We run end-of-line packing as a service, and we build our own equipment because our own people install it and keep it running on site. I need a carton palletizing cell with two robot arms, 40 cells a year. The arms should be ours too, so that we never wait for somebody else's spares. Cartons of 400 x 265 x 255 mm, up to 5 kg, come off the customer's line on rollers about 540 mm above the floor. They go onto three EN 13698-1 pallets (1,200 x 800, 144 high), nine to a layer and six layers high. Full pallets leave to the rear on a pallet truck.

Everything that stands on the floor has to fit a bay of 4.2 by 2.5 m. Our vans are 2.5 m high inside and the cell travels upright. The tail lift takes 350 kg, so no single unit may be heavier. Each arm carries 10 kg at the flange, gripper included, on an ISO 9409-1-31.5-4-M5 face, because our other tools must fit. The site gives us 230 V, 6.6 kW for the whole cell, and air at 5 bar. We may anchor to the concrete. It's an indoor warehouse, with cardboard dust everywhere.

If power or air fails, nothing may drop, neither arm nor carton. A technician should be able to change any joint's drive on site with hand tools. The arms' control cabinets, the planning computer and the fence come from the other team and stand outside the bay. Aim for €60,000 a cell in parts and assembly, and don't plan on expensive tooling for 40 a year.

---

**Reach against stack height**

The stack sets the layout. I hold a carton by the middle of its top, with 100 mm of gripper and 80 mm from flange to wrist. The wrist then stands 144 + 255 + 180 = 579 mm above the floor on layer one and 1,854 mm on layer six. With the pallets close beside the arms, the farthest carton lies 1,070 mm from an arm's vertical axis.

An arm on a fixed pedestal would have its shoulder halfway, 638 mm from both extremes. With the shoulder 25 mm out, it needs √(1,045² + 638²) = 1,224 mm from shoulder to wrist, before any margin. That means a heavier arm and larger shoulder gears, twice per cell. I put each arm on a lift of 1,100 mm stroke instead. The shoulder travels from 730 to 1,830 mm, and links of 560 and 515 mm with a 35 mm elbow offset give 1,076 mm. On the bottom layer that reaches 1,090 mm.

The two stations stand 1,400 mm apart with one pallet outside each and a shared one between them. The conveyor runs across the front and the columns stand behind, so all three pallets can leave to the rear. Each column stands on a 12 mm steel floor plate that fills the bay between two pallets, and so also shows where they go.

**The lift**

Arm, payload, platform and carriage come to about 100 kg, or 1,000 N. A 750 W servo with a 32:1 planetary gearbox gives 1,800 N continuously and 4,400 N at peak, at 390 mm/s. A ball screw of this length would cost more, so I use a steel-corded AT10 belt, 50 wide, on 25-tooth pulleys: 250 mm a turn. Two strands tensioned to 1.8 kN pull the overhung pulley with 3.6 kN at rest, so the gearbox is ordered with taper roller bearings for 6 kN. Near the top of travel, where the pulling strand is short and stiff, the full peak would make that about 7 kN. I therefore limit the drive to 3 kN of lifting force, which makes it about 5.8 kN; 100 kg at 1 g takes 2 kN.

Two size 25 rails and four ball blocks guide the carriage. The arm's weight 480 mm out makes about 300 N m, and the shoulder's peak adds 459 N m. Over 280 mm of block pitch that is 2.7 kN a pair, and J1's peak of 395 N m across the 128 mm between the rails adds 3.1 kN. Both are light for this size. The column is an aluminium extrusion of 160 by 140 mm with both rail seats milled in one set-up. A welded steel platform of disc, box beam and two gussets reaches the carriage through two slits between the covers.

**What each joint has to hold**

The payload speeding up at 1 g is 200 N. Link masses are estimates.

- J2: stretched out, 10 kg at 1.16 m makes 113 N m, and with the links about 250, against 280 rated. The peak of 459 leaves about 0.8 g for the lift to speed up the stretched arm, so at full reach the controller keeps the lift below that.
- J3: about 85 N m against 95 rated.
- J5: with the load's centre at the flange, 200 N x 80 mm = 16 N m against 37 peak.
- J1's bearing: J2's peak tilts it with some 475 N m, and the size 32 crossed roller bearing takes 580.
- J4's bearing: J3's peak, taken up at the flange, tilts it with about 160 N m, against 187.

I considered bought gearmotors hung on the outside of the links. They snag on cartons and collect dust, and every joint would get its own spare. Instead five joints have a coaxial cartridge: turned aluminium housing, frameless motor, spring-applied brake, encoder, and a strain wave reducer with its own crossed roller bearing. Four motor sizes cover the arms' twelve motors. J5 has no width for motor and reducer in line, so its motor lies across the forearm 216 mm behind the axis and drives by a toothed belt. J2, J3 and J5 sit in forks, with a ball bearing opposite the reducer.

**Castings for eighty arms**

Six links are A356 sand castings with walls of mostly 5 to 8 mm, 1.5° of draft and 2.5 mm of stock on machined faces. Milling them from solid would turn most of each block into chips, and eighty arms a year don't repay die-casting tools. The arm's curved covers are sintered PA12, which needs no mould. Boxes and conveyor rails are laser-cut, folded sheet. The joints' output hubs and rotor shafts are turned from C45.

**Lines through the joints**

Cables outside the arm would catch on cartons, so the harness crosses J1 to J5 on their axes: through hollow shafts at J1 and J4, and through hollow trunnions opposite the drives at J2, J3 and J5. A joint then twists the harness and hardly changes its length. J4 is the tightest: 185° over 520 mm is 356° a metre, against the cables' 360. That leaves only 6 mm of length, so the harness has to be marked where its clips grip it. On the column, the arm's lines hang in one corrugated hose in a U of 88 mm radius.

**When the supply stops**

Every arm axis and the lift have a brake that closes without power, and a rail clamp is there to hold the stopped carriage even without its belt. Its holding force isn't specified yet, and must be well above the 1,000 N that hang on it. Nothing senses a belt that breaks while the lift moves, and 100 kg would then fall. That need is missed. Before release it takes a speed sensor on the carriage itself that closes the clamp, and a clamp of a type that brakes a moving load. The speed at which it trips and the clamp's braking force have to be worked out, and how far the carriage drops first has to be tested. Four Ø45 cups seal on about Ø41, so at -60 kPa they hold 4 x 1,320 mm² x 0.06 = 317 N; a 5 kg carton at 1 g needs 98. The ejector's supply valve stays open without power, and a check valve keeps the vacuum without air, but only for a while, since card leaks. A 10 l air tank on the floor plate under each arm therefore feeds the ejector until the arm, warned by a pressure switch at 4.5 bar, has set its carton down. The lift's whole stroke takes 2.8 s, so I allow 10 s. In that time the ejector uses 46 / 6 = 7.7 normal litres, and the tank falls by about 0.8 bar, to 3.7; whether the cups still hold at that pressure has to be tested. A hand valve vents the tank before service. A power cut can stop the compressor too and leave the arm standing with its carton, and that need is missed: arms, lifts and controls also need a backup supply to set it down at once. Its power, its running time and its place outside the bay have to be worked out. A switch must read -60 kPa before the arm lifts.

J1 also needs a hard stop. At 172° a steel dog pushes a slider against a crush tube that folds at about 15 kN over 30 mm, or 450 J. I estimate just under 440 J for the loaded arm at full speed, so this needs a test. A motor still pushing adds 395 N m x 30 / 81 mm = 146 J, so the stop should take well over 586 J, and it misses that. A thicker wall is no cure: the dog pushes 39 mm above J1's bearing, so even 15 kN tilts it with about 580 N m, all that it takes. At 15 kN the tube would have to fold over some 44 mm, and a straight tube long enough for that doesn't fit the curved pocket. Before release, a stop with a longer path or less force has to be worked out, and the dog, the base and the bearing have to be checked for it.

**Conveyor, assembly and service**

The conveyor has three zones of 13 rollers, each with a 24 V motor roller and ribbed belts to its neighbours. Its roller tops lie at 542 mm.

Cartridges are built and tested on the bench. The forearm is completed first and screwed to the elbow, the turret goes on the base, then upper arm and elbow are lowered into their forks and closed with hub and trunnion. The harness is drawn in as the links go together, before their covers close, because the motors of J1 and J4 go in with their plugs on. The trunnions have jacking threads, so the forks open again. Changing any of J1 to J4 means taking a link off first. The encoders' backup cell is changed once a year.

**Against the brief**

- Cartons, pallets and six layers: met. The tightest place has 20 mm to spare on the bottom layer. On the top layer that corner can't be approached from a full carton height above, so far corners are laid first. The shared pallet's rear left place is 1,097 mm from the right arm, so only the left arm serves it.
- Infeed height: met, 542 mm.
- Floor bay: met, about 3.76 by 2.25 m, plugs and stop button included.
- Van height: met, about 2.2 m over the motor's cables.
- 350 kg a unit: met by estimate; a station with its arm is about 280 kg and the conveyor 100.
- 10 kg at the flange: met with the tool upright. With the tool level, J5 holds 10 kg continuously only if its centre lies within about 55 mm of the flange.
- Flange standard: met for spigot, threads and pin. A tool with a boss for the Ø20 recess needs the vacuum gasket taken out, and its boss may be at most 3.7 mm long. The buyer has yet to be asked for the bosses of the other tools; a longer one needs a deeper recess and a shorter vacuum pipe behind it.
- 230 V and 6.6 kW: not shown. Two stations of 1.3 kW and two arms of 2 kW take all of it, without the planning computer, and one arm's motors are rated for 2.8 kW together. The draw over a full cycle has to be worked out, and the drives limited to fit.
- Air at 5 bar: met; the ejector is made for it.
- Nothing drops: not yet met for a carton when a power cut stops the compressor too, nor for the arm when the belt breaks while the lift moves. Brakes, clamp, valves and air tanks are in place; how long the vacuum lasts, and whether the cups hold at 3.7 bar, is to be tested.
- Dust: not yet met, and to be tested. Elbow and forearm covers have gaskets; the turret's snap-on caps and the elbow's hatch don't. Three of the four boxes on each column have a fan with a bare guard; these need filter mats, and the cooling has to be recalculated with them.
- Drive change with hand tools: to be tested, J1 first, since the whole arm above it has to come off. That is most of some 50 kg, so the technicians' kit still needs a hand hoist on a wheeled stand, which holds each link before its screws come out.
- Own spares: met only for the parts made to our drawings. Reducers, motors, brakes and encoders are bought, so we must settle which of them to keep in stock.
- €60,000: not costed. Quotes for bought parts, casting patterns and extrusion dies have to be added up with the working hours. Sand castings, printed covers, shared motor sizes and two identical arms serve it.

Three more limits fall to the control software. J4 has no hard stop to keep its cables from being twisted too far. Beyond about 116° of J5 the gripper can touch the forearm, and the left arm's shoulder, moved alone, can swing into the shared stack.

The model doesn't yet have the carriage's speed sensor, the backup supply or the fans' filter mats, and it still has the clamp for a stopped carriage and the crush tubes for 450 J.

design.py (build123d, millimetres) builds the pieces and their assembly, and ends with product, the parts list, where each made piece names the folder of its shop programs. Its other words: bodies: what moves as one, the first standing still; joins: how the copies of a body hold; joints: a tree, each at 0 in the pose drawn; stops: copies that meet at the end of a range; couples: gears, screws, belts and cables; cables: drawn only; order: each copy with the way it comes from, and how far; show: about six seconds of the product at work; stands: false if it is held, hung or bolted down; mounted: what a wall, door or bench holds; yearly: how many are made in a year; spec: the ratings, loads, sizes and flows of such a product; drives: what moves each axis; tools: tool points with their payload; tolerances: datums, sizes and fits that matter, by piece. Part 1 of 6:

FILE: design.py
"""Two-arm carton palletizing cell: two six-axis arms on lift columns, with vacuum grippers and a roller conveyor."""
import math
from bisect import bisect
from collections import namedtuple
from functools import cache
from itertools import accumulate

from build123d import *


# ---------------------------------------------------------------- the arm's axes
SHOULDER_OUT, SHOULDER_UP = 25, 400  # J2 from the middle of the foot
UPPER_ARM = 560  # J2 to J3
ELBOW_OFFSET = 35  # J3 to the axis of J4
FOREARM = 515  # J3 to J5
WRIST = 80  # J5 to the face of the tool flange
RANGES = [(-170, 170), (-190, 45), (-120, 156), (-185, 185), (-120, 120), (-350, 350)]  # J2 is upright at -90, J3 straight at 0

# ---------------------------------------------------------------- the cell
Station = namedtuple("Station", "name x y lift angles")
STATIONS = [
    Station("left", -1396, 110, 72, (53.2, -105.8, 124.6, 0, 71.2, -56.5)),
    Station("right", 0, 0, 60, (133.2, -100.3, -101.1, 0, -68.6, -80)),
]
FOOT_LOWEST = 330  # an arm's foot above the floor, with its lift at the bottom
STROKE = 1100

# ---------------------------------------------------------------- outer shapes of the links
# Every link is cast with its parting in the arm's middle plane, y = 0.
# Rows: place along the link, its two sides in that plane, half its width, fullness of the section (2 is round).
DRAFT = 1.5
TURRET_ROWS = [(208, -104, 104, 104, 2), (235, -105, 105, 105, 2.05), (265, -102, 105, 109, 2.4), (305, -93, 106, 119, 3.5), (350, -78, 109, 127, 5.5), (399, -62, 111, 128, 7), (486, -61, 111, 128, 7)]
UPPER_ROWS = [(-84, -84, 84, 64.5, 10), (15, -84, 83, 64.5, 10), (70, -83, 68, 64.5, 7.5), (130, -80, 50, 64.5, 5.5), (200, -77, 41, 65, 4.5), (270, -74, 41, 72, 4.5), (340, -73, 46, 90, 5), (410, -73, 54, 110, 6), (470, -74, 64, 116, 7), (540, -77, 76, 117, 7.5), (637, -77, 77, 117, 7.5)]
ELBOW_ROWS = [(-76, -76, 76, 57, 9), (5, -75, 77, 57, 8), (35, -66, 83, 57, 5), (62, -45, 89, 57, 3), (85, -27, 91, 56, 2.2), (109, -21, 91, 56, 2)]
FOREARM_ROWS = [(105, -56, 56, 56, 2), (145, -60, 60, 61, 2.1), (215, -58, 58, 64, 2.7), (290, -53, 53, 63, 3.8), (400, -47, 47, 62, 5.5), (490, -43, 43, 62, 7), (557, -42, 42, 62, 7)]
WRIST_ROWS = [(-39, -39, 39, 33, 8), (4, -39, 39, 33, 7), (22, -36, 36, 33, 4), (40, -33, 33, 33, 2.2), (56, -33, 33, 33, 2), (78, -32, 32, 32, 2)]
UPRIGHT = Plane((0, 0, 0), x_dir=(0, 0, 1), z_dir=(0, 1, 0))  # rows that run along z
LYING = Plane((0, 0, 0), x_dir=(1, 0, 0), z_dir=(0, -1, 0))  # rows that run along x


def section(x, y0, y1, high, n, slope):
    """A link's outline across its length; both halves lean in from the parting by slope."""
    y, half, edges = (y0 + y1) / 2, (y1 - y0) / 2, []
    for side in (1, -1):
        lean = min(slope * high, 0.6 * half)
        turns = [k * math.pi / 400 for k in range(401)]
        rise = [abs(math.sin(t)) ** (2 / n) if 0 < k < 400 else 0 for k, t in enumerate(turns)]
        fine = [Vector(x, y + (half - lean * r) * math.copysign(abs(math.cos(t)) ** (2 / n), math.cos(t)), side * high * r) for t, r in zip(turns, rise)]
        run = [0, *accumulate((b - a).length for a, b in zip(fine, fine[1:]))]
        spots = [(bisect(run, s := run[-1] * k / 16) - 1, s) for k in range(1, 16)]
        points = [fine[0], *(fine[i] + (fine[i + 1] - fine[i]) * ((s - run[i]) / (run[i + 1] - run[i])) for i, s in spots), fine[-1]]
        ways = [Vector(0, -lean, way * side * high).normalized() * (run[-1] / 16) for way in (1, -1)]
        edges.append(Edge.make_spline(points, ways, parameters=list(range(17)), scale=False))
    return Wire(edges)


def barrel(row, radius):
    """Rows that close an end as a barrel about the joint's axis."""
    x, y0, y1, high, n = row
    y = (y0 + y1) / 2
    return [(x + radius * (1 - math.sqrt(1 - f * f)), y + (y0 - y) * f, y + (y1 - y) * f, high * (1 - 1.45 * (1 - f) ** 5), 2.5 + (n - 2.5) * f ** 0.7) for f in (0.12, 0.2, 0.3, 0.4, 0.5, 0.6, 0.7, 0.8, 0.87, 0.93, 0.97, 0.99, 1)]


def even(rows):
    """Rows at even steps, on curves that pass through the given ones and never overshoot them."""
    steps = [math.hypot(b[0] - a[0], max(abs(v - u) for u, v in zip(a[1:4], b[1:4]))) for a, b in zip(rows, rows[1:])]
    rates = [[(v - u) / h for u, v in zip(a, b)] for a, b, h in zip(rows, rows[1:], steps)]
    slopes = [rates[0], *([2 * p * q / (p + q) if p * q > 0 else 0 for p, q in zip(a, b)] for a, b in zip(rates, rates[1:])), rates[-1]]
    out, count = [], min(max(round(sum(steps) / 14), 20), 56)
    for i in range(count):
        s, k = i * sum(steps) / (count - 1), 0
        while k < len(steps) - 1 and s > steps[k]:
            s, k = s - steps[k], k + 1
        t, h = s / steps[k], steps[k]
        out.append([(1 + 2 * t) * (1 - t) ** 2 * a + t * (1 - t) ** 2 * h * p + t * t * (3 - 2 * t) * b + t * t * (t - 1) * h * q for a, b, p, q in zip(rows[k], rows[k + 1], slopes[k], slopes[k + 1])])
    return out


def body(rows, at, wall=0.0, start=0, end=0):
    """A smooth solid through rows. start, end: the radius of a barrel at that end. With wall: the room inside it."""
    if wall:
        slope = lambda k, i: (rows[min(k + 1, len(rows) - 1)][i] - rows[max(k - 1, 0)][i]) / (rows[min(k + 1, len(rows) - 1)][0] - rows[max(k - 1, 0)][0])
        rows = [(r[0], *(r[i] + wall * math.hypot(1, slope(k, i)) * (1 if i == 1 else -1) for i in (1, 2, 3)), r[4]) for k, r in enumerate(rows)]
    if start:
        rows = barrel((rows[0][0] + wall, *rows[0][1:]), start - wall) + rows[1:]
    if end:
        last = barrel((rows[-1][0] - wall, *rows[-1][1:]), wall - end)[::-1]
        rows = [r for r in rows[:-1] if r[0] < last[0][0] - 1] + last
    rows = even(rows)
    near = [(rows[max(k - 1, 0)], rows[min(k + 1, len(rows) - 1)]) for k in range(len(rows))]
    steep = [min(math.hypot(1, max(abs(b[1] - a[1]), abs(b[2] - a[2])) / (b[0] - a[0])), 4) for a, b in near]
    return Solid.make_loft([at * section(*r, math.tan(math.radians(DRAFT)) * s) for r, s in zip(rows, steep)])


@cache
def turret_skin(wall=0.0):
    return body(TURRET_ROWS, UPRIGHT, wall, end=86)


@cache
def upper_skin(wall=0.0):
    return body(UPPER_ROWS, UPRIGHT, wall, start=84, end=77)


@cache
def elbow_skin(wall=0.0):
    return body(ELBOW_ROWS, LYING, wall, start=76)


@cache
def forearm_skin(wall=0.0):
    return body(FOREARM_ROWS, LYING, wall, end=42)


@cache
def wrist_skin(wall=0.0):
    return body(WRIST_ROWS, LYING, wall, start=39)


def frames(station):
    """Where a station's base, turret, upper arm, elbow, forearm, wrist and tool stand."""
    j1, j2, j3, j4, j5, j6 = station.angles
    base = Pos(station.x, station.y, FOOT_LOWEST + station.lift) * Rot(0, 0, -90)
    turret = base * Rot(0, 0, j1)
    upper = turret * Pos(SHOULDER_OUT, 0, SHOULDER_UP) * Rot(0, j2 + 90, 0)
    elbow = upper * Pos(0, 0, UPPER_ARM) * Rot(0, j3 - 90, 0)
    forearm = elbow * Pos(0, 0, ELBOW_OFFSET) * Rot(j4, 0, 0)
    wrist = forearm * Pos(FOREARM, 0, 0) * Rot(0, j5, 0)
    tool = wrist * Pos(WRIST, 0, 0) * Rot(0, 90, 0) * Rot(0, 0, j6)
    return base, turret, upper, elbow, forearm, wrist, tool


# ---------------------------------------------------------------- holes, seats and turned shapes
X, Y, Z = Vector(1, 0, 0), Vector(0, 1, 0), Vector(0, 0, 1)
PITCH = {2: 0.4, 3: 0.5, 4: 0.7, 5: 0.8, 6: 1, 8: 1.25, 10: 1.5, 12: 1.75, 9.728: 0.907}
CLEARANCE = {2: 2.4, 3: 3.4, 4: 4.5, 5: 5.5, 6: 6.6, 8: 9, 10: 11, 12: 13.5}
HEAD = {2: 3.8, 3: 5.5, 4: 7, 5: 8.5, 6: 10, 8: 13, 10: 16, 12: 18}  # ISO 4762
KEY = {2: 1.5, 3: 2.5, 4: 3, 5: 4, 6: 5, 8: 6, 10: 8, 12: 10}
LEAD_IN = 0.5  # chamfer on bores, spigots and shaft ends
SNUG = 0.01  # a ball bearing's interference: k5 on the shaft, N7 in the housing
CLOSE = 0.02  # play of a locating spigot
SLIP = 0.04  # play of a pilot, and the gap of a bonded seat
EASY = 0.12  # play of a motor's flange or a fork's hub in its bore; their pilots centre them on the reducer
SIDES = 24  # bought screws and nuts, and the screw holes in bought units, are drawn with so many sides
Drilling = namedtuple("Drilling", "kind at way d depth through bought", defaults=[False])  # kind: drill, ream, tap, spot (a flat-bottomed counterbore) or mark (a dimple)
Seat = namedtuple("Seat", "at way d depth fit")  # a round recess; a fit is bored and has a lead-in
Turning = namedtuple("Turning", "outside inside")  # steps along z: (diameter, from, to)


def circle_of(d, count, first=0.0):
    """Places at even steps round a circle of diameter d."""
    return [(d / 2 * math.cos(a), d / 2 * math.sin(a)) for a in (math.radians(first + 360 * k / count) for k in range(count))]


def corners(u, v):
    """The four corners of a centred rectangle."""
    return [(a * u / 2, b * v / 2) for a in (-1, 1) for b in (-1, 1)]


def clear(m, at, way, depth):
    return Drilling("drill", Vector(at), way, CLEARANCE[m], depth, True)


def tapped(m, at, way, depth, through=False):
    return Drilling("tap", Vector(at), way, m, depth, through)


def drilled(d, at, way, depth, kind="drill", through=True):
    return Drilling(kind, Vector(at), way, d, depth, through)


def rod(at, way, d, length):
    return Solid.make_cylinder(d / 2, length, Plane(at, z_dir=way))


def in_unit(holes):
    """These holes, as a bought unit has them."""
    return [hole._replace(bought=True) for hole in holes]


def block(x0, x1, y0, y1, z0, z1):
    return Solid.make_box(abs(x1 - x0), abs(y1 - y0), abs(z1 - z0), Plane((min(x0, x1), min(y0, y1), min(z0, z1))))


@cache
def prism(flats, low, high, sides=6):
    """A hexagon, or another regular polygon, extruded along z."""
    with BuildSketch() as outline:
        RegularPolygon(flats / 2, sides, major_radius=False)
    return Solid.extrude(outline.sketch.face().moved(Pos(0, 0, low)), Z * (high - low))


def spun(points, at=(0, 0, 0), way=Z):
    """A half section of (radius, height) points, revolved about way."""
    half = Face(Wire.make_polygon([(r, 0, z) for r, z in points]))
    return Solid.revolve(half, 360, Axis.Z).transform_shape(Plane(at, z_dir=way).reverse_transform)


def tap_drill(hole):
    """Diameter and depth of the hole that a tap enters."""
    pitch = PITCH[hole.d]
    return round(hole.d - pitch + 0.01, 1), hole.depth + 2 * pitch


def hole_shape(hole):
    r, deep = hole.d / 2, hole.depth
    if hole.bought:
        return Plane(hole.at, z_dir=hole.way) * prism(hole.d, 0, deep, SIDES)
    if hole.through or hole.kind == "spot":
        return rod(hole.at, hole.way, hole.d, deep)
    core, bottom = tap_drill(hole) if hole.kind == "tap" else (hole.d - 0.2, deep + 1) if hole.kind == "ream" else (hole.d, deep)
    step = [(core / 2, deep), (core / 2, bottom)] if bottom > deep else []
    return spun([(0, 0), (r, 0), (r, deep), *step, (0, bottom + (0.3 if hole.kind == "mark" else 0.18) * core)], hole.at, hole.way)


def seat_shape(seat):
    r = seat.d / 2
    mouth = [(r + LEAD_IN, 0), (r, LEAD_IN)] if seat.fit else [(r, 0)]
    return spun([(0, 0), *mouth, (r, seat.depth), (0, seat.depth)], seat.at, seat.way)


def drill(holes):
    """Cuts these holes into the part being built; counterbores first."""
    for batch in ([h for h in holes if h.kind == "spot"], [h for h in holes if h.kind != "spot"]):
        if batch:
            add([hole_shape(h) for h in batch], mode=Mode.SUBTRACT, clean=False)


def bore(seats):
    """Cuts these seats into the part being built."""
    for seat in seats:
        add(seat_shape(seat), mode=Mode.SUBTRACT, clean=False)


def steps(start, *rows):
    """Steps of a turned shape from (diameter, end) pairs."""
    return [(d, a, b) for (d, b), a in zip(rows, [start, *(b for _, b in rows)])]


def half_section(shape, edge=LEAD_IN):
    """The (radius, z) corners of a turned shape, anticlockwise, with its outer edges chamfered."""
    low, high = shape.outside[0][1], shape.outside[-1][2]
    points = [(d / 2, z) for d, a, b in shape.outside for z in (a, b)] + [(d / 2, z) for d, a, b in (shape.inside or [(0, low, high)])[::-1] for z in (b, a)]
    out = []
    for a, p, b in zip(points[-1:] + points[:-1], points, points[1:] + points[:1]):
        u, v = Vector(*a) - Vector(*p), Vector(*b) - Vector(*p)
        size = min(edge, 0.4 * u.length, 0.4 * v.length)
        convex = p[0] > 0 and v.cross(u).Z > 1e-9 and size > 0.19
        out += [(round(p[0] + w.X * size, 4), round(p[1] + w.Y * size, 4)) for w in (u.normalized(), v.normalized())] if convex else [p]
    return out


def turned(shape, holes=(), edge=LEAD_IN, flats=()):
    """A turned piece about z, with its holes; flats: (distance from the axis, from, to), facing +x."""
    with BuildPart() as piece:
        with BuildSketch(Plane.XZ):
            Polygon(*half_section(shape, edge), align=None)
        revolve(axis=Axis.Z)
        for x, a, b in flats:
            add(block(x, x + 20, -30, 30, a, b), mode=Mode.SUBTRACT)
        drill(holes)
    return piece.part


def ring(outer, inner, low, high, holes=(), edge=LEAD_IN):
    return turned(Turning([(outer, low, high)], [(inner, low, high)] if inner else []), holes, edge)


def keyed(part, d, flat, low, high):
    """The part with a bore that has a flat, for a shaft of diameter d."""
    with BuildPart() as piece:
        add(part)
        with BuildSketch(Plane.XY.offset(low)):
            Circle(d / 2)
            with Locations((d / 2 - flat + 0.03, 0)):
                Rectangle(d, d, align=(Align.MIN, Align.CENTER), mode=Mode.SUBTRACT)
        extrude(amount=high - low, mode=Mode.SUBTRACT)
    return piece.part


def across(outline, y0, y1):
    """An outline drawn in the arm's middle plane (x, z), extruded from y0 to y1."""
    return Solid.extrude((Plane.XZ.offset(-y0) * outline).face(), Y * (y1 - y0))


def drafted(outline, half):
    """An outline in the middle plane, drawn out to both sides with draft."""
    face = (Plane.XZ * outline).face()
    return Solid.extrude_taper(face, -Y * half, DRAFT).fuse(mirror_y(Solid.extrude_taper(face, -Y * half, DRAFT))).clean().solid()


def mirror_y(shape):
    return shape.mirror(Plane.XZ)


def rounded_outline(points, radius):
    with BuildSketch() as outline:
        Polygon(*points, align=None)
        fillet(outline.vertices(), radius)
    face = outline.sketch.face()
    return face if face.normal_at().Z > 0 else -face


def teardrop(a, ra, b, rb):
    """Two circles and the tangents between them."""
    way = Vector(*b) - Vector(*a)
    turn = math.degrees(math.acos((ra - rb) / way.length))
    sides = [way.normalized().rotate(Axis.Z, s * turn) for s in (1, -1)]
    with BuildSketch() as outline:
        with BuildLine():
            ThreePointArc(Vector(*a) + sides[0] * ra, Vector(*a) - way.normalized() * ra, Vector(*a) + sides[1] * ra)
            ThreePointArc(Vector(*b) + sides[1] * rb, Vector(*b) + way.normalized() * rb, Vector(*b) + sides[0] * rb)
            for side in sides:
                Line(Vector(*a) + side * ra, Vector(*b) + side * rb)
        make_face()
    return outline.sketch.face()


def oblong(u0, u1, v0, v1, radius):
    return rounded_outline([(u0, v0), (u1, v0), (u1, v1), (u0, v1)], radius)


# ---------------------------------------------------------------- standard parts
BEARINGS = {"688": (8, 16, 5), "6801": (12, 21, 5), "6806": (30, 42, 7), "6809": (45, 58, 7), "6810": (50, 65, 7)}
SEALS = {6: (12, 4), 9: (16, 3), 12: (18, 3), 27: (35, 4), 30: (37, 4), 42: (52, 4), 45: (52, 4)}  # outside and width of a shaft seal, by its shaft
CORD, GROOVE = 1, (1.3, 0.75)  # of a face O-ring; its groove squeezes it by a quarter
RING_FACES = ("back", "output")
CLINCH = {3: (4.2, 6.3, 1.5), 4: (5.4, 7.9, 2)}  # hole, body and height of a clinch nut
LUG_THICK, LUG_LONG = 0.8, 14
EARTH_BAR, BAR_STUDS, BAR_WAYS = (42, 9, 9), (-27.5, 27.5), [5.2 * (k - 3.5) for k in range(8)]  # length, width and height; one wire to a way
BAR_FOOT = 2


@cache
def make_screw(m, length, button=False):
    """ISO 4762 cap screw, or ISO 7380 button head."""
    high = 0.55 * m if button else m
    head = [(0.95 * m, 0), (0.8 * m, 0.3 * m), (0.39 * m, high)] if button else [(HEAD[m] / 2, 0), (HEAD[m] / 2, m)]
    with BuildPart() as screw:
        for (r, z), (top_r, top) in zip(head, head[1:]):
            with BuildSketch(Plane.XY.offset(z)):
                RegularPolygon(r, SIDES, major_radius=False)
            extrude(amount=top - z, taper=math.degrees(math.atan2(r - top_r, top - z)))
        with BuildSketch():
            RegularPolygon(m / 2, SIDES)
        extrude(amount=-length)
        with BuildSketch(Plane.XY.offset(high)):
            RegularPolygon(0.31 * m if button else KEY[m] / 2, 6, major_radius=False)
        extrude(amount=-0.55 * high, mode=Mode.SUBTRACT)
    return screw.part


@cache
def make_nut(m):
    """ISO 4032 M3 and M4; M6 and M8 are ISO 7040, with a nylon collar."""
    flats, high, top = {3: (5.5, 2.4, 2.4), 4: (7, 3.2, 3.2), 6: (10, 5.2, 7), 8: (13, 6.8, 9.2)}[m]
    with BuildPart() as nut:
        add([prism(flats, 0, high), prism(0.94 * flats, 0, top, SIDES)])
        add(prism(m, 0, top, SIDES), mode=Mode.SUBTRACT)
    return nut.part


def make_clinch_nut(m):
    hole, outside, high = CLINCH[m]
    return turned(Turning(steps(-0.9, (hole, 0), (outside, high)), [(m, -0.9, high)]), edge=0)


def make_foot_washer():
    """ISO 7089 M10."""
    return ring(20, 10.5, 0, FOOT_WASHER, edge=0)


def make_shaft_seal(shaft):
    outside, wide = SEALS[shaft]
    return turned(Turning([(outside, 0, wide)], steps(0, (shaft + 2, wide - 1.5), (shaft, wide))), edge=0.3)


def make_earth_stud():
    """Self-clinching, M4 x 10; its head lies flush in the sheet."""
    return rod((0, 0, 0), Z, 4, 10)


def make_earth_lug():
    """A toothed ring lug; its barrel points along +x."""
    with BuildPart() as lug:
        add([rod((0, 0, 0), Z, 9, LUG_THICK), block(3, 8, -2, 2, 0, LUG_THICK), block(6, LUG_LONG, -2, 2, 0, 4)])
        add(rod((0, 0, 0), Z, 4.3, LUG_THICK), mode=Mode.SUBTRACT)
    return lug.part


def make_earth_bar():
    """Its terminal screws are left undrawn"""
    long, wide, high = EARTH_BAR
    with BuildPart() as bar:
        with BuildSketch():
            SlotCenterToCenter(BAR_STUDS[1] - BAR_STUDS[0], wide)
        extrude(amount=BAR_FOOT)
        Box(long, wide, high, align=(Align.CENTER, Align.CENTER, Align.MIN))
        drill(in_unit([*(clear(4, (x, 0, 0), Z, BAR_FOOT) for x in BAR_STUDS), *(drilled(4, (x, 0, high), -Z, 4) for x in BAR_WAYS)]))
    return bar.part


def make_set_screw():
    """ISO 4026 M6x20."""
    with BuildPart() as screw:
        add(ring(6, 0, -20, 0, edge=0.6))
        with BuildSketch():
            RegularPolygon(1.5, 6, major_radius=False)
        extrude(amount=-3.5, mode=Mode.SUBTRACT)
    return screw.part


@cache
def make_dowel(d, length):
    return ring(d, 0, 0, length, edge=0.4)


@cache
def make_bearing_ring(name, outer):
    """The balls are drawn as a ridge on the inner ring, in a groove of the outer one"""
    d, outside, wide = BEARINGS[name]
    split, ridge, gap = d + 0.32 * (outside - d), min(d / 8, 2), 0.05 * outer
    track = steps(0, (split + 2 * gap, wide / 3 - gap), (split + ridge + 2 * gap, 2 * wide / 3 + gap), (split + 2 * gap, wide))
    return turned(Turning(steps(0, (outside, wide)), track) if outer else Turning(track, steps(0, (d, wide))), edge=0.3)


# ---------------------------------------------------------------- drive cartridges
# A strain wave unit's output face is z = 0, and a motor's flange face; both lie below it.
# Sizes 32, 25 and 20 are hat-type simple units (SHG-2SO): the flexspline's brim is screwed down with the bearing's outer ring, and the circular
# spline is the output. Their bearings take 580, 258 and 187 N m of tilt. Sizes 17 and 14 are flat units, whose flexspline is the output.
Reducer = namedtuple("Reducer", "size hat case ring flange pcd m count output out_pcd out_m out_angles pilot back step race length spline shaft wave grams")
Motor = namedtuple("Motor", "name watts flange thick pcd m count pilot snout bearing bore stator air_gap stack tube tail_m brake encoder")
EIGHT, SIXTEEN = tuple(range(0, 360, 45)), tuple(22.5 * (k + 0.5) for k in range(16))
SIZE_32 = Reducer(32, True, 142, 142, 0, 132, 5, 12, 110, 100, 5, SIXTEEN, 84, 114, 15, 38.5, 42, 82, 45, 12, 2940)
SIZE_25 = Reducer(25, True, 110, 110, 0, 102, 4, 12, 85, 77, 4, SIXTEEN, 65, 88, 12, 31, 34, 64, 30, 9, 1310)
SIZE_20 = Reducer(20, True, 90, 90, 0, 84, 3, 12, 70, 62, 3, SIXTEEN, 52, 70, 8.5, 26, 29, 51, 30, 9, 810)
SIZE_17 = Reducer(17, False, 68, 54, 6, 60, 3, 6, 44, 32, 4, EIGHT, 16, 45, 2.5, 9.5, 22, 45, 12, 7, 380)
SIZE_14 = Reducer(14, False, 55, 55, 0, 49, 3, 4, 40, 31.5, 3, (90, 180, 270), 16, 38, 4, 12, 25, 38, 12, 7, 350)
LARGE = Motor("Large", 1000, 142, 8, 132, 5, 12, SIZE_32.back, 70, "6809", 36, 102, 66, 28, 114, 3, 14, 5)
MIDDLE = Motor("Middle", 400, 110, 8, 102, 4, 12, SIZE_25.back, 54, "6806", 24, 74, 46, 21, 86, 3, 12, 5)
SMALL = Motor("Small", 200, 90, 8, 84, 3, 12, SIZE_20.back, 47, "6806", 24, 60, 41, 21, 72, 3, 12, 5)
TINY = Motor("Wrist", 100, 55, 6, 49, 3, 4, SIZE_14.back, 0, "6801", 7, 34, 22, 18, 42, 2, 8.5, 4)
PILOT, SNOUT = 1.5, 9.5  # heights on a motor's flange; the snout carries the seal and the front bearing into the flexspline
LIP = 2.2  # behind the rear bearing's outer ring
# A rotor's two bearings stand against each other, so that the gear's thrust meets metal both ways: the housing's shoulder, or a shim in the end cap.
SHIM = 0.7  # picked in steps of 0.02, to leave the rotor 0.02 to 0.04 of end play
WARM_FIT = {"6809": 0.03, "6806": 0.025, "6801": 0.015}  # interference of both outer rings: they still grip when warm, and clearance C4 leaves the balls free when cold
CAP_SPIGOT, TAIL_SPIGOT = 3, 1  # the end cap in the housing; the brake in the end cap and in the encoder's head
SHRINK = 0.001  # a stator's interference for each mm of its diameter: it still grips when the housing is 60 K warmer
SHAFT_FLAT = 0.6  # drives the wave generator, a pulley and the brake disc
LAND = 3  # a shaft's ends are so much thinner than its journals: the encoder's disc sits on one, a seal runs on the other
PULLEY_LOW, PULLEY_WIDE = 2, 7
HUB_PILOT = 5  # an output hub reaches so far into the circular spline
# Four sets of screws stand on one circle in a motor's tail. The brake's bear on its steel back and clamp it and the end cap to the housing.
# Encoder and cover are screwed to the brake, each by itself, and the earth lug to the housing.
Tail = namedtuple("Tail", "brake encoder cover earth")
TAIL_SCREWS = {2: Tail(20, 6, 10, 6), 3: Tail(30, 6, 12, 6)}  # lengths
TAIL_ANGLES = {2: Tail((60, 180, 300), (90, 270), (112, 215, 330), (0,)), 3: Tail((60, 180, 300), (90, 270), (112, 248, 330), (0,))}
BRAKE_THREAD, ENCODER_FOOT = {2: 6, 3: 8.5}, 1.8  # depth of the brake's threads; what the encoder's screws bear on
MOTOR_LUG, MOTOR_LUG_THICK = {2: (2.2, 5), 3: (3.2, 7)}, 0.5  # diameter and height of the lug's upright barrel
NOTCH_CORNER = 1.5
BACK_COVER = 2
Stack = namedtuple("Stack", "top front stator end cap brake tail")


def stack(motor):
    """Where the housing, the front bearing and the stator begin, and where housing, end cap, brake and encoder end."""
    d, _, wide = BEARINGS[motor.bearing]
    top = SNOUT if motor.snout else PILOT
    front = top - SEALS[d][1] - 1
    stator = front - wide - 1.5
    end = stator - motor.stack - 1 - CAP_SPIGOT
    cap = end + CAP_SPIGOT - wide - LIP
    return Stack(top, front, stator, end, cap, cap - motor.brake, cap - motor.brake - motor.encoder)


def case_bolts(unit):
    return circle_of(unit.pcd, unit.count, 180 / unit.count)


def output_bolts(unit, angles=None):
    return [circle_of(unit.out_pcd, 1, a)[0] for a in angles or unit.out_angles]


def output_thread(unit):
    return 2.2 * unit.out_m if unit.hat else min(unit.race - 3, 2.5 * unit.out_m)


def wave_place(unit):
    return -HUB_PILOT - 1 - unit.wave if unit.hat else -unit.length + (3.5 if unit.flange else PULLEY_LOW)


def nose_seal_place(unit):
    """The seal that keeps the grease out of the hollow shaft sits in the output hub, or in a flat unit's output ring."""
    return -HUB_PILOT if unit.hat else 1 - unit.race


def tail_bolts(motor, kind):
    return [circle_of((motor.stator + motor.tube) / 2, 1, a)[0] for a in getattr(TAIL_ANGLES[motor.tail_m], kind)]


def lead_hole(motor):
    """Place and size of the way for the leads of stator and brake, through end cap, brake and encoder."""
    d = {LARGE: 6, TINY: 3}.get(motor, 5)
    return (motor.stator / 2 - d / 2 - 1.5, 0), d


def lug_barrel(m):
    """How far the barrel of a motor's earth lug stands from its screw."""
    return (HEAD[m] + MOTOR_LUG[m][0]) / 2 + 0.3


def earth_notch(motor):
    """The way for the earth lug and its lead, in the rims of end cap, brake and encoder."""
    m = motor.tail_m
    return oblong(motor.stator / 2, motor.tube / 2 + 5, -HEAD[m] / 2 - 1, lug_barrel(m) + MOTOR_LUG[m][0] / 2 + 1, NOTCH_CORNER)


def notched(part, motor, low, high):
    with BuildPart() as piece:
        add(part)
        extrude(earth_notch(motor).moved(Pos(0, 0, low)), high - low, Z, mode=Mode.SUBTRACT)
    return piece.part


def bearing_bore(motor):
    return BEARINGS[motor.bearing][1] - WARM_FIT[motor.bearing]


def stator_bore(motor):
    return round(motor.stator * (1 - SHRINK), 2)


def housing_shape(motor):
    at, (d, _, wide) = stack(motor), BEARINGS[motor.bearing]
    return Turning(steps(at.end, (motor.tube, -motor.thick), (motor.flange - EASY, 0), (motor.pilot - CLOSE, PILOT), *([(motor.snout, at.top)] if motor.snout else [])),
                   steps(at.end, (stator_bore(motor), at.stator), (motor.stator - 4, at.front - wide), (bearing_bore(motor), at.front), (SEALS[d][0] - 2, at.front + 1), (SEALS[d][0], at.top)))


def housing_holes(motor):
    at, long = stack(motor), TAIL_SCREWS[motor.tail_m]
    depths = {"brake": math.ceil(long.brake - (at.end - at.brake) + 0.5), "earth": long.earth + 1}
    return [*(clear(motor.m, (x, y, 0), -Z, motor.thick) for x, y in case_bolts(motor)), *(tapped(motor.tail_m, (x, y, at.end), Z, deep) for kind, deep in depths.items() for x, y in tail_bolts(motor, kind))]


def cap_shape(motor):
    at, outside = stack(motor), BEARINGS[motor.bearing][1]
    return Turning(steps(at.cap, (motor.tube, at.end), (stator_bore(motor) - CLOSE, at.end + CAP_SPIGOT)), steps(at.cap, (outside - 4, at.cap + LIP - SHIM), (bearing_bore(motor), at.end + CAP_SPIGOT)))


def tail_holes(motor, low, high, spigot=0, kinds=("brake",)):
    lead, d = lead_hole(motor)
    return [*(clear(motor.tail_m, (x, y, low), Z, high - low) for kind in kinds for x, y in tail_bolts(motor, kind)), drilled(d, (*lead, low), Z, high + spigot - low)]


def brake_threads(motor):
    return [tapped(motor.tail_m, (x, y, stack(motor).brake), Z, BRAKE_THREAD[motor.tail_m]) for kind in ("encoder", "cover") for x, y in tail_bolts(motor, kind)]


def cap_holes(motor):
    return tail_holes(motor, stack(motor).cap, stack(motor).end, CAP_SPIGOT)


def disc_shoulder(motor):
    """The encoder's disc is bonded against it, 0.3 clear of the brake and of the encoder's head."""
    return stack(motor).brake - 0.3


def drive_seat(unit):
    """Where a shaft carries the wave generator of this unit, or with none a pulley."""
    low = unit.length + wave_place(unit) if unit else PULLEY_LOW
    return low, low + (unit.wave if unit else PULLEY_WIDE)


def shaft_shape(motor, unit):
    at, (d, _, wide), (low, high) = stack(motor), BEARINGS[motor.bearing], drive_seat(unit)
    nose = [(d - LAND, unit.length + nose_seal_place(unit) + SEALS[d - LAND][1] + 1)] if unit else []
    outside = steps(at.tail + 1, (d - LAND, disc_shoulder(motor)), (d - 1 - SLIP, at.cap - 1), (d + SNUG, at.end + CAP_SPIGOT), (d + 2.5, at.stator), (d + 5, at.stator + 1),
                    (d + 2.5, at.front - wide), (d + SNUG, low), (d - 1 - CLOSE, high), *nose)
    return Turning(outside, [(motor.bore, outside[0][1], outside[-1][2])])


def shaft_flats(motor, unit):
    x = (BEARINGS[motor.bearing][0] - 1) / 2 - SHAFT_FLAT
    return [(x, disc_shoulder(motor), stack(motor).cap - 1), (x, *drive_seat(unit))]


@cache
def motor_housing(motor):
    return turned(housing_shape(motor), housing_holes(motor))


@cache
def end_cap(motor):
    return notched(turned(cap_shape(motor), cap_holes(motor)), motor, stack(motor).cap, stack(motor).end)


def rotor_shaft(motor, unit):
    return turned(shaft_shape(motor, unit), edge=0.3, flats=shaft_flats(motor, unit))


def make_large_motor_housing():
    return motor_housing(LARGE)


def make_middle_motor_housing():
    return motor_housing(MIDDLE)


def make_small_motor_housing():
    return motor_housing(SMALL)


def make_wrist_motor_housing():
    return motor_housing(TINY)


def make_large_end_cap():
    return end_cap(LARGE)


def make_middle_end_cap():
    return end_cap(MIDDLE)


def make_small_end_cap():
    return end_cap(SMALL)


def make_wrist_end_cap():
    return end_cap(TINY)


def make_large_rotor_shaft():
    return rotor_shaft(LARGE, SIZE_32)


def make_middle_rotor_shaft():
    return rotor_shaft(MIDDLE, SIZE_25)


def make_small_rotor_shaft():
    return rotor_shaft(SMALL, SIZE_20)


def make_j5_rotor_shaft():
    return rotor_shaft(TINY, None)


def make_j6_rotor_shaft():
    return rotor_shaft(TINY, SIZE_14)


@cache
def make_stator(motor):
    """Laminated stack with its potted windings."""
    top = stack(motor).stator
    return ring(motor.stator, motor.air_gap, top - motor.stack, top)


@cache
def make_rotor(motor):
    top = stack(motor).stator
    return ring(motor.air_gap - 1, BEARINGS[motor.bearing][0] + 2.5 + SLIP, top - motor.stack + 2, top, edge=0.3)


@cache
def make_lead_bush(motor):
    """Keeps the stator's leads off the edges of the end cap."""
    d, long = lead_hole(motor)[1], LIP + BEARINGS[motor.bearing][2]
    return turned(Turning(steps(0, (d, long), (d + 1.5, long + 0.9)), [(0.75 * d, 0, long + 0.9)]), edge=0)


def make_bearing_shim(bearing):
    outside = BEARINGS[bearing][1]
    return ring(outside - 0.3, outside - 4, 0, SHIM, edge=0)


def make_motor_lug(m):
    """A toothed ring lug whose barrel is bent up beside the screw's head."""
    (d, high), y = MOTOR_LUG[m], -lug_barrel(m)
    with BuildPart() as lug:
        with BuildSketch():
            Circle(HEAD[m] / 2)
            Rectangle(d - 0.4, -y, align=(Align.CENTER, Align.MAX))
            Circle(m / 2 + 0.1, mode=Mode.SUBTRACT)
        extrude(amount=MOTOR_LUG_THICK)
        add(rod(Y * y, Z, d, high))
    return lug.part


def disc_diameter(motor):
    (x, _), d = lead_hole(motor)
    return 2 * x - d - 3


@cache
def make_brake_body(motor):
    """Spring-applied brake: pressure plate, room for the disc, armature and coil, with a spigot on each face."""
    at, (d, outside, _), disc = stack(motor), BEARINGS[motor.bearing], disc_diameter(motor)
    low, high = at.brake - TAIL_SPIGOT, at.cap + TAIL_SPIGOT
    inside = steps(low, (disc - 3, at.brake), (d + 4, at.cap - 4.2), (disc + 1, at.cap - 0.8), (d + 2, high))
    shape = Turning(steps(low, (disc + 1 - CLOSE, at.brake), (motor.tube, at.cap), (outside - 4 - CLOSE, high)), inside)
    return notched(turned(shape, in_unit(tail_holes(motor, at.brake, at.cap) + brake_threads(motor)), 0.3), motor, at.brake, at.cap)


@cache
def make_brake_disc(motor):
    at, d = stack(motor), BEARINGS[motor.bearing][0]
    disc = turned(Turning(steps(at.brake, (d + 3, at.cap - 4), (disc_diameter(motor), at.cap - 1)), []), edge=0.2)
    return keyed(disc, d - 1, SHAFT_FLAT, at.brake, at.cap)


@cache
def make_encoder_head(motor):
    """A metal case, scalloped round the heads of the brake's screws and of its own."""
    at, d, m = stack(motor), BEARINGS[motor.bearing][0], motor.tail_m
    inside = steps(at.tail, (d - LAND + 2, at.tail + 1.6), (disc_diameter(motor) + 1, at.brake))
    case = notched(turned(Turning([(motor.tube, at.tail, at.brake)], inside), in_unit(tail_holes(motor, at.tail, at.brake, kinds=("encoder", "cover"))), 0), motor, at.tail, at.brake)
    with BuildPart() as head:
        add(case)
        for kind, deep in (("brake", motor.encoder), ("encoder", motor.encoder - ENCODER_FOOT)):
            with BuildSketch(Plane.XY.offset(at.tail)):
                for place in tail_bolts(motor, kind):
                    SlotCenterPoint(Vector(place) * 1.1, place, HEAD[m] + 0.7)
            extrude(amount=deep, mode=Mode.SUBTRACT)
    return head.part


@cache
def make_encoder_disc(motor):
    return ring(disc_diameter(motor) - 4, BEARINGS[motor.bearing][0] - LAND + CLOSE, stack(motor).tail + 1.9, disc_shoulder(motor), edge=0.2)


# A cover closes each motor's back. Those of J1 to J4 carry one keyed socket for phases, earth, brake and encoder. Those of J2 and J3 shield the
# shaft's end from the harness; their sockets lie in line with the trunnion's bore, where a finger reaches them, at the end of a closed duct.
Connector = namedtuple("Connector", "d thread barrel long")
BackCover = namedtuple("BackCover", "motor hole socket seat")
PLUG, SOCKET_RIM, IN_LINE = Connector(18, 15, 7, 28), 1.5, (0, 9)
LEAD_DUCT = (9, 5)  # inside; the eleven leads of a large motor fill two fifths of it
DUCT_SEAT = 2 * BACK_COVER + LEAD_DUCT[1]
BACK_COVERS = {"J1": BackCover(LARGE, 36, lead_hole(LARGE)[0], 4.5), "J2": BackCover(LARGE, 0, IN_LINE, DUCT_SEAT), "J3": BackCover(MIDDLE, 0, IN_LINE, DUCT_SEAT),
               "J4": BackCover(SMALL, 24, lead_hole(SMALL)[0], 4.5)}
# The wrist motors have no room for such a socket: two cables are potted in each cover, and lead to a socket in the forearm.
# On J6 the vacuum tube lies between them, in a bore that grips it. Each line's diameter, its x, and how far it lies behind the encoder:
OUTLETS = {"motor": (5, 6.6, 4), "encoder": (4, -6.1, 4), "vacuum": (6, 0, 5.5)}
OUTLET_BLOCK, OUTLET_START, OUTLET_END = (-11, 10.5, 10), -8, -17  # its two sides and its height; the potted length
WELLS = [((15.5, 0), (7.4, -6.5), 6.5), ((-7, -3), (-7, -6.5), 4.5)]  # where the leads meet the cables: from, to and width
ELBOW_BODY, ELBOW_BARB = 8, 12  # of the barbed elbow on the wrist liner


def cover_holes(motor):
    return [clear(motor.tail_m, (x, y, stack(motor).tail), -Z, BACK_COVER) for x, y in tail_bolts(motor, "cover")]


def back_cover(axis):
    motor, hole, socket, seat = BACK_COVERS[axis]
    back, lead, wide = Plane.XY.offset(stack(motor).tail), Vector(lead_hole(motor)[0]), LEAD_DUCT[0]
    mouth, floor = lead + X * 2.5, BACK_COVER * (socket == IN_LINE)
    with BuildPart() as lid:
        with BuildSketch(back):
            Circle(motor.tube / 2)
        extrude(amount=-BACK_COVER)
        for wall, low, high, mode in ((2, 0, seat, Mode.ADD), (0, floor, seat - BACK_COVER, Mode.SUBTRACT)):  # the socket's seat and the duct to it, then their hollow
            with BuildSketch(back.offset(-low)):
                with Locations(socket):
                    Circle(PLUG.d / 2 - 1.5 + wall)
                if floor:
                    SlotCenterPoint((Vector(socket) + mouth) / 2, mouth, wide + 2 * wall)
            extrude(amount=low - high, mode=mode)
        if floor:  # the leads come up through it well outside the shaft
            with BuildSketch(back):
                SlotCenterPoint(mouth + (Vector(socket) - mouth).normalized() * 3.5, mouth, wide)
            extrude(amount=-floor, mode=Mode.SUBTRACT)
        drill([*cover_holes(motor), drilled(PLUG.d - 3.8, on(back, [socket], -seat)[0], Z, BACK_COVER), *([drilled(hole, back.origin, -Z, BACK_COVER)] if hole else [])])
    return lid.part


def wrist_cover(vacuum):
    back, (left, right, high) = Plane.XY.offset(stack(TINY).tail), OUTLET_BLOCK
    with BuildPart() as lid:
        with BuildSketch(back):
            Circle(TINY.tube / 2)
        extrude(amount=-BACK_COVER)
        for wall, deep, mode in ((2, high, Mode.ADD), (0, high - 3, Mode.SUBTRACT)):  # the block, then the wells in it
            with BuildSketch(back):
                for start, end, wide in WELLS:
                    SlotCenterPoint((Vector(start) + Vector(end)) / 2, end, wide + 2 * wall)
                if wall:
                    add(oblong(left, right, OUTLET_END, ELBOW_BODY / 2 + wall, 2))
            extrude(amount=-deep, mode=mode)
        drill([*cover_holes(TINY), *(drilled(d, (x, OUTLET_START + 1.5, back.origin.Z - z), -Y, TINY.tube / 2) for d, x, z in (OUTLETS["motor"], OUTLETS["encoder"]))])
        if vacuum:
            d, _, z = OUTLETS["vacuum"]
            with BuildSketch(back.offset(-BACK_COVER)):
                Circle(ELBOW_BODY / 2 + 0.25)
                Rectangle(d + 0.3, ELBOW_BARB + 0.5, align=(Align.CENTER, Align.MAX))
            extrude(amount=-high, mode=Mode.SUBTRACT)
            drill([drilled(LINER + 0.2, back.origin, -Z, BACK_COVER), drilled(d - 0.2, (0, -ELBOW_BARB, back.origin.Z - z), -Y, 8)])
    return lid.part


def make_j1_motor_cover():
    return back_cover("J1")


def make_j2_motor_cover():
    return back_cover("J2")


def make_j3_motor_cover():
    return back_cover("J3")


def make_j4_motor_cover():
    return back_cover("J4")


def make_j5_motor_cover():
    return wrist_cover(vacuum=False)


def make_j6_motor_cover():
    return wrist_cover(vacuum=True)


def socket_body(outside):
    """A socket whose barrel ends the turned shape outside, with the room for its contacts and a keyway."""
    top = outside[-1][2]
    with BuildPart() as socket:
        add(turned(Turning(outside, []), edge=0))
        add([rod(Z * top, -Z, PLUG.thread - 3, 5.5), block(0, PLUG.thread / 2 - 0.8, -0.8, 0.8, top - 5.5, top)], mode=Mode.SUBTRACT)
    return socket.part


def make_motor_socket():
    """It is potted in its cover; its rim bears on z = 0."""
    return socket_body(steps(-BACK_COVER, (PLUG.d - 4, 0), (PLUG.d, SOCKET_RIM), (PLUG.thread, SOCKET_RIM + PLUG.barrel)))


def make_cable_socket():
    """It ends a wrist motor's cables, and a ring draws its rim against the back of a wall at z = 0."""
    return socket_body(steps(-SOCKET_TAIL, (PLUG.thread - 1, -4), (PLUG.d, 0), (PLUG.thread, HOLDER_WALL + SOCKET_RING + PLUG.barrel)))


def make_socket_ring():
    return ring(PLUG.d + 1, PLUG.thread, 0, SOCKET_RING, edge=0.3)


def make_motor_plug():
    """With a coupling nut and a cable gland."""
    with BuildPart() as piece:
        add(rod(Z * SOCKET_RIM, Z, PLUG.d, PLUG.long))
        add(rod(Z * SOCKET_RIM, Z, PLUG.thread, PLUG.barrel + 0.5), mode=Mode.SUBTRACT)
    return piece.part


def make_barbed_elbow():
    """Its M5 stud points to -z, and its barb, which stretches the tube's 4 mm bore, to +y."""
    port = Z * (OUTLETS["vacuum"][2] - BACK_COVER)
    with BuildPart() as elbow:
        add([rod((0, 0, 0), Z, ELBOW_BODY, 7.5), rod((0, 0, 0), -Z, 5, 4), rod(port, Y, 4.6, ELBOW_BARB)])
        add([rod(-Z * 4, Z, 2.5, 9.5), rod(port, Y, 2.4, ELBOW_BARB)], mode=Mode.SUBTRACT)
    return elbow.part


def seal_size(unit):
    return round(unit.output / 22)


def case_holes(unit):
    return in_unit(clear(unit.m, (x, y, 0), -Z, unit.length) for x, y in case_bolts(unit))

def face_rings(unit):
    """Bore and height of the O-rings that come with a unit: in its back and, on a hat unit, in its output face."""
    back = (round((unit.back + unit.pcd - CLEARANCE[unit.m]) / 2 - CORD), -unit.length + GROOVE[1] - CORD / 2)
    return [back, (round((unit.pilot + unit.out_pcd - unit.out_m) / 2 - CORD), CORD / 2 - GROOVE[1])] if unit.hat else [back]


def make_o_ring(unit, face):
    """Its cord is drawn six-sided"""
    with BuildPart() as seal:
        with BuildSketch(Plane.XZ):
            with Locations(((face_rings(unit)[face][0] + CORD) / 2, 0)):
                RegularPolygon(CORD / 2, 6, rotation=90)
        revolve(axis=Axis.Z)
    return seal.part


def ring_groove(bore, z, floor):
    """floor: 1 if the O-ring lies on the groove's upper face, -1 if on its lower one."""
    ends = sorted((z + floor * CORD / 2, z + floor * (CORD / 2 - GROOVE[1])))
    return ring(bore + CORD + GROOVE[0], bore + CORD - GROOVE[0], *ends, edge=0)


def output_holes(unit):
    return in_unit(tapped(unit.out_m, (x, y, 0), -Z, output_thread(unit), True) for x, y in output_bolts(unit))


@cache
def make_output_ring(unit):
    """Inner ring of the crossed roller bearing; on a flat unit it is the output flange."""
    r, mid = unit.output / 2, -(unit.step + seal_size(unit) + unit.race) / 2
    ridge = min(1.5, mid + unit.race - 0.5)
    inner, low, high = (unit.spline / 2 + 1.5, 0.5 - unit.race, wave_place(unit)) if unit.hat else ((unit.pilot - SNUG) / 2, -unit.race, 0)
    with BuildPart() as piece:
        with BuildSketch(Plane.XZ):
            Polygon((inner, high), (inner, low), (r, low), (r, mid - ridge), (r + ridge, mid), (r, mid + ridge), (r, high - LEAD_IN), (r - LEAD_IN, high), align=None)
        revolve(axis=Axis.Z)
        drill([] if unit.hat else output_holes(unit))
        drill([drilled(TOOL_PIN, (TOOL_PCD / 2, 0, 0), -Z, 8)] if unit is SIZE_14 else [])
    return piece.part


@cache
def make_outer_ring(unit):
    """Outer ring of the crossed roller bearing, with the seat of its lip seal."""
    r, seal, outer = unit.output / 2 + 0.04, seal_size(unit), unit.ring / 2 - SLIP / 2
    mid = -(unit.step + seal + unit.race) / 2
    ridge = min(1.5, mid + unit.race - 0.5)
    with BuildPart() as piece:
        with BuildSketch(Plane.XZ):
            Polygon((r, -unit.race), (outer, -unit.race), (outer, -unit.step - LEAD_IN), (outer - LEAD_IN, -unit.step), (unit.output / 2 + seal, -unit.step), (unit.output / 2 + seal, -unit.step - seal),
                    (r, -unit.step - seal), (r, mid + ridge), (r + ridge, mid), (r, mid - ridge), align=None)
        revolve(axis=Axis.Z)
        drill([] if unit.flange else case_holes(unit))
    return piece.part


@cache
def make_output_seal(unit):
    seal = seal_size(unit)
    return ring(unit.output + 2 * seal, unit.output, -unit.step - seal, -unit.step, edge=0.3)


@cache
def make_circular_spline(unit):
    low, rings = wave_place(unit), face_rings(unit)
    with BuildPart() as spline:
        if unit.hat:
            add(turned(Turning([(unit.output, low, 0)], steps(low, (unit.spline, low + unit.wave + 0.5), (unit.pilot, 0))), output_holes(unit), 0.3))
            add(ring_groove(*rings[1], -1), mode=Mode.SUBTRACT)
        else:
            outside = steps(-unit.length, (unit.case, unit.flange - unit.length), (unit.ring - SLIP, -unit.race)) if unit.flange else [(unit.case - SLIP, -unit.length, -unit.race)]
            add(turned(Turning(outside, steps(-unit.length, (unit.spline, low + unit.wave), (max(unit.spline, unit.output) + 1, -unit.race))), case_holes(unit), 0.3))
            add(ring_groove(*rings[0], 1), mode=Mode.SUBTRACT)
    return spline.part


@cache
def make_flexspline(unit):
    low, outer, inner = wave_place(unit), unit.spline - 0.2, unit.spline - 2
    with BuildPart() as cup:
        if unit.hat:
            shape = Turning(steps(-unit.length, (unit.case - SLIP, -unit.race), (outer, low + unit.wave)), steps(-unit.length, (unit.back, -unit.race - 0.8), (inner, low + unit.wave)))
            add(turned(shape, case_holes(unit), 0))
            add(ring_groove(*face_rings(unit)[0], 1), mode=Mode.SUBTRACT)
        else:
            add(turned(Turning([(outer, low, -unit.race)], steps(low, (inner, -unit.race - 1), (unit.pilot + 0.2, -unit.race))), edge=0))
    return cup.part


@cache
def make_wave_generator(unit):
    low = wave_place(unit)
    return keyed(ring(unit.spline - 2.2, 0, low, low + unit.wave), unit.shaft - 1, SHAFT_FLAT, low, low + unit.wave)


# An output hub bears on its reducer's face, z = 0, and holds the seal on the shaft's nose. Those of J2 and J3 carry a fork's driven side, and
# trunnions, whose flanges bear on z = 0, its other side and the harness. A trunnion slides in its bearing and has two jacking threads.
Hub = namedtuple("Hub", "unit flange pcd m relief")
SHOULDER_HUB, ELBOW_HUB = Hub(SIZE_32, 130, 120, 5, 84), Hub(SIZE_25, 101, 94, 4, 62)
HUB_FLANGE, HUB_REACH = 8, 15
BASE_HUB_HIGH, BASE_HUB_BOSS, TURRET_BOLTS = 17, 90, circle_of(72, 8)
FOREARM_HUB_HIGH, FOREARM_HUB_D, FOREARM_HUB_SINK = 14, 72, 3.5
NOSE_BOLTS, NOSE_PINS = [circle_of(50, 1, a)[0] for a in (22.5, 157.5, 202.5, 337.5)], circle_of(50, 2, 90)
Trunnion = namedtuple("Trunnion", "bearing flange thick pcd m angles jacks spigot reach bore")
ARM_TRUNNION = Trunnion("6810", 84, 5, 73, 4, (45, 135, 225, 315), (0, 180), 62, 16, 42)
WRIST_TRUNNION = Trunnion("6806", 56, 3, 49, 3, (0, 120, 240), (90, 270), 43, 12, 25)
FLOAT = 0.4  # between a trunnion's shoulder and its bearing, so that the crossed roller bearing alone locates the link


def output_hub(unit, *outside, relief=0):
    land, top = unit.shaft - LAND, outside[-1][1]
    inside = [(SEALS[land][0], SEALS[land][1] - HUB_PILOT), *([(land + 2, 4), (relief, top)] if relief else [(land + 2, top)])]
    return Turning(steps(-HUB_PILOT, (unit.pilot - CLOSE, 0), *outside), steps(-HUB_PILOT, *inside))


def hub_shape(hub):
    return output_hub(hub.unit, (hub.unit.output - EASY, HUB_REACH), (hub.flange, HUB_REACH + HUB_FLANGE), relief=hub.relief)


def hub_bolts(hub):
    return circle_of(hub.pcd, 12, 15)


def hub_holes(hub):
    top = HUB_REACH + HUB_FLANGE
    return [*(clear(hub.m, (x, y, top), -Z, HUB_FLANGE) for x, y in hub_bolts(hub)), *(clear(hub.unit.out_m, (x, y, top), -Z, top) for x, y in output_bolts(hub.unit))]


BASE_HUB = output_hub(SIZE_32, (SIZE_32.output, HUB_FLANGE), (BASE_HUB_BOSS - SLIP, BASE_HUB_HIGH))
BASE_HUB_HOLES = [*(clear(5, (x, y, HUB_FLANGE), -Z, HUB_FLANGE) for x, y in output_bolts(SIZE_32)), *(tapped(8, (x, y, BASE_HUB_HIGH), -Z, 15) for x, y in TURRET_BOLTS)]
FOREARM_HUB = output_hub(SIZE_20, (FOREARM_HUB_D - SLIP, FOREARM_HUB_HIGH))
FOREARM_HUB_HOLES = [*(h for x, y in output_bolts(SIZE_20) for h in (drilled(6, (x, y, FOREARM_HUB_HIGH), -Z, FOREARM_HUB_SINK, "spot"), clear(3, (x, y, FOREARM_HUB_HIGH), -Z, FOREARM_HUB_HIGH))),
                     *(tapped(6, (x, y, FOREARM_HUB_HIGH), -Z, 9.5) for x, y in NOSE_BOLTS), *(drilled(6, (x, y, FOREARM_HUB_HIGH), -Z, 8, "ream", False) for x, y in NOSE_PINS)]


def make_base_hub():
    return turned(BASE_HUB, BASE_HUB_HOLES)


def make_shoulder_hub():
    return turned(hub_shape(SHOULDER_HUB), hub_holes(SHOULDER_HUB))


def make_elbow_hub():
    return turned(hub_shape(ELBOW_HUB), hub_holes(ELBOW_HUB))


def make_forearm_hub():
    return turned(FOREARM_HUB, FOREARM_HUB_HOLES)


def trunnion_shape(t):
    d, _, wide = BEARINGS[t.bearing]
    return Turning(steps(-t.reach - wide, (d - CLOSE, FLOAT - t.reach), (d + 3, FLOAT + 0.5 - t.reach), (t.spigot - SLIP, 0), (t.flange, t.thick)), [(t.bore, -t.reach - wide, t.thick)])


def trunnion_bolts(t):
    return [circle_of(t.pcd, 1, a)[0] for a in t.angles]


def trunnion_holes(t):
    return [*(clear(t.m, (x, y, t.thick), -Z, t.thick) for x, y in trunnion_bolts(t)), *(tapped(t.m, (*circle_of(t.pcd, 1, a)[0], t.thick), -Z, t.thick, True) for a in t.jacks)]


def make_arm_trunnion():
    return turned(trunnion_shape(ARM_TRUNNION), trunnion_holes(ARM_TRUNNION))


def make_wrist_trunnion():
    return turned(trunnion_shape(WRIST_TRUNNION), trunnion_holes(WRIST_TRUNNION))


def make_harness_grommet(t):
    """A split rubber sleeve that lines a trunnion; the harness turns freely in it."""
    low = -t.reach - BEARINGS[t.bearing][2]
    return turned(Turning(steps(low - 1, (t.bore + 2, low), (t.bore, t.thick), (t.bore + 5, t.thick + 1.5)), [(t.bore - 2, low - 1, t.thick + 1.5)]), edge=0.3)


# Tubes that keep the harness off the hollow shafts. J1's is screwed down, and the collar of J4's lies between housing and hub. J6's is a steel pipe
# that carries the vacuum itself. It is bonded in the motor's cover and stands still
BASE_TUBE = Turning(steps(-140, (34, -14), (35.8, 0), (50, 3)), [(30, -140, 3)])
TUBE_SCREWS = circle_of(43, 2)
BASE_TUBE_HOLES = [clear(3, (x, y, 3), -Z, 3) for x, y in TUBE_SCREWS]
ELBOW_TUBE = Turning(steps(-100, (22, 0), (35, 2), (23.8, 12)), [(19, -100, 12)])
LINER, LINER_WALL, LINER_LONG, VACUUM_TUBE = 6, 1, 81, OUTLETS["vacuum"][0]
LINER_TAP = tapped(5, (0, 0, 0), Z, 5, True)


def make_base_cable_tube():
    return turned(BASE_TUBE, BASE_TUBE_HOLES)


def make_elbow_cable_tube():
    return turned(ELBOW_TUBE)


def make_wrist_liner():
    return ring(LINER, LINER - 2 * LINER_WALL, 0, LINER_LONG, [LINER_TAP], 0)


# The harness is gripped on both sides of each joint, and twists freely between. Its clamps are lined with rubber and take the bundle's shape, 0.2
# tighter all round. They are named by their size when round
CLIP_HALF, CLIP_WALL, CLIP_TAB, CLIP_WIDE = 5.3, 1.4, 1.6, 8
CLIP_HIGH = CLIP_HALF + CLIP_WALL  # the bundle's middle above the face that a clip is screwed to
Clip = namedtuple("Clip", "corners radius screw")  # screw: its u
CLIPS = {25: Clip([(-13.3, -CLIP_HALF), (13.3, -CLIP_HALF), (13.3, 3), (2, 13.4), (-5.4, 13.4), (-13.3, 3)], 5.2, 18),
         21: Clip([(u * 13.3, v * CLIP_HALF) for u, v in ((-1, -1), (1, -1), (1, 1), (-1, 1))], 5.2, -20.2),
         16: Clip([(u * 8.5, v * CLIP_HALF) for u, v in ((-1, -1), (1, -1), (1, 1), (-1, 1))], 2.5, -15)}
MOTOR_CLIPS, CLIP_SCREW = {"J1": 25, "J2": 21, "J3": 16}, 1  # each lies under this one of its motor's cover screws


def make_cable_clip(size):
    """The bundle runs along y; the tab lies on z = 0, with its screw on the z axis."""
    corners, radius, screw = CLIPS[size]
    opening = rounded_outline([(u - screw, v + CLIP_HIGH) for u, v in corners], radius)
    with BuildPart() as clip:
        with BuildSketch(Plane.XZ):
            add(opening)
            offset(amount=CLIP_WALL)
        extrude(amount=CLIP_WIDE / 2, both=True)
        with BuildSketch():
            SlotCenterPoint((-screw / 2, 0), (0, 0), 6)
            Circle(CLEARANCE[3] / 2, mode=Mode.SUBTRACT)
        extrude(amount=CLIP_TAB)
        add(across(opening, -CLIP_WIDE, CLIP_WIDE), mode=Mode.SUBTRACT)
    return clip.part


def make_harness_bush():
    """A split rubber bush. Pushed into the mouth of J1's tube, it squeezes the harness and turns it with the turret."""
    bore_d, _, top = BASE_TUBE.inside[0]
    with BuildPart() as bush:
        add(turned(Turning(steps(top - 14, (bore_d, top), (bore_d + 5, top + 2)), [])))
        extrude(rounded_outline(*CLIPS[25][:2]), 20, Z, both=True, mode=Mode.SUBTRACT)
    return bush.part


# ---------------------------------------------------------------- what the links share
STOCK = 2.5  # left on cast faces that are machined
COVER_WALL, COVER_GAP = 2.5, 0.5
GASKET, GASKET_ROOM = 1, 0.8  # a screwed cover squeezes its gasket by a fifth


def facing(origin, way):
    """The plane of a flange that faces way; its x is the link's, or its y where the flange faces along x."""
    return Plane(origin, x_dir=Y if abs(way.X) > 0.5 else X, z_dir=way)


def on(plane, places, z=0.0):
    return [plane.from_local_coords((x, y, z)) for x, y in places]
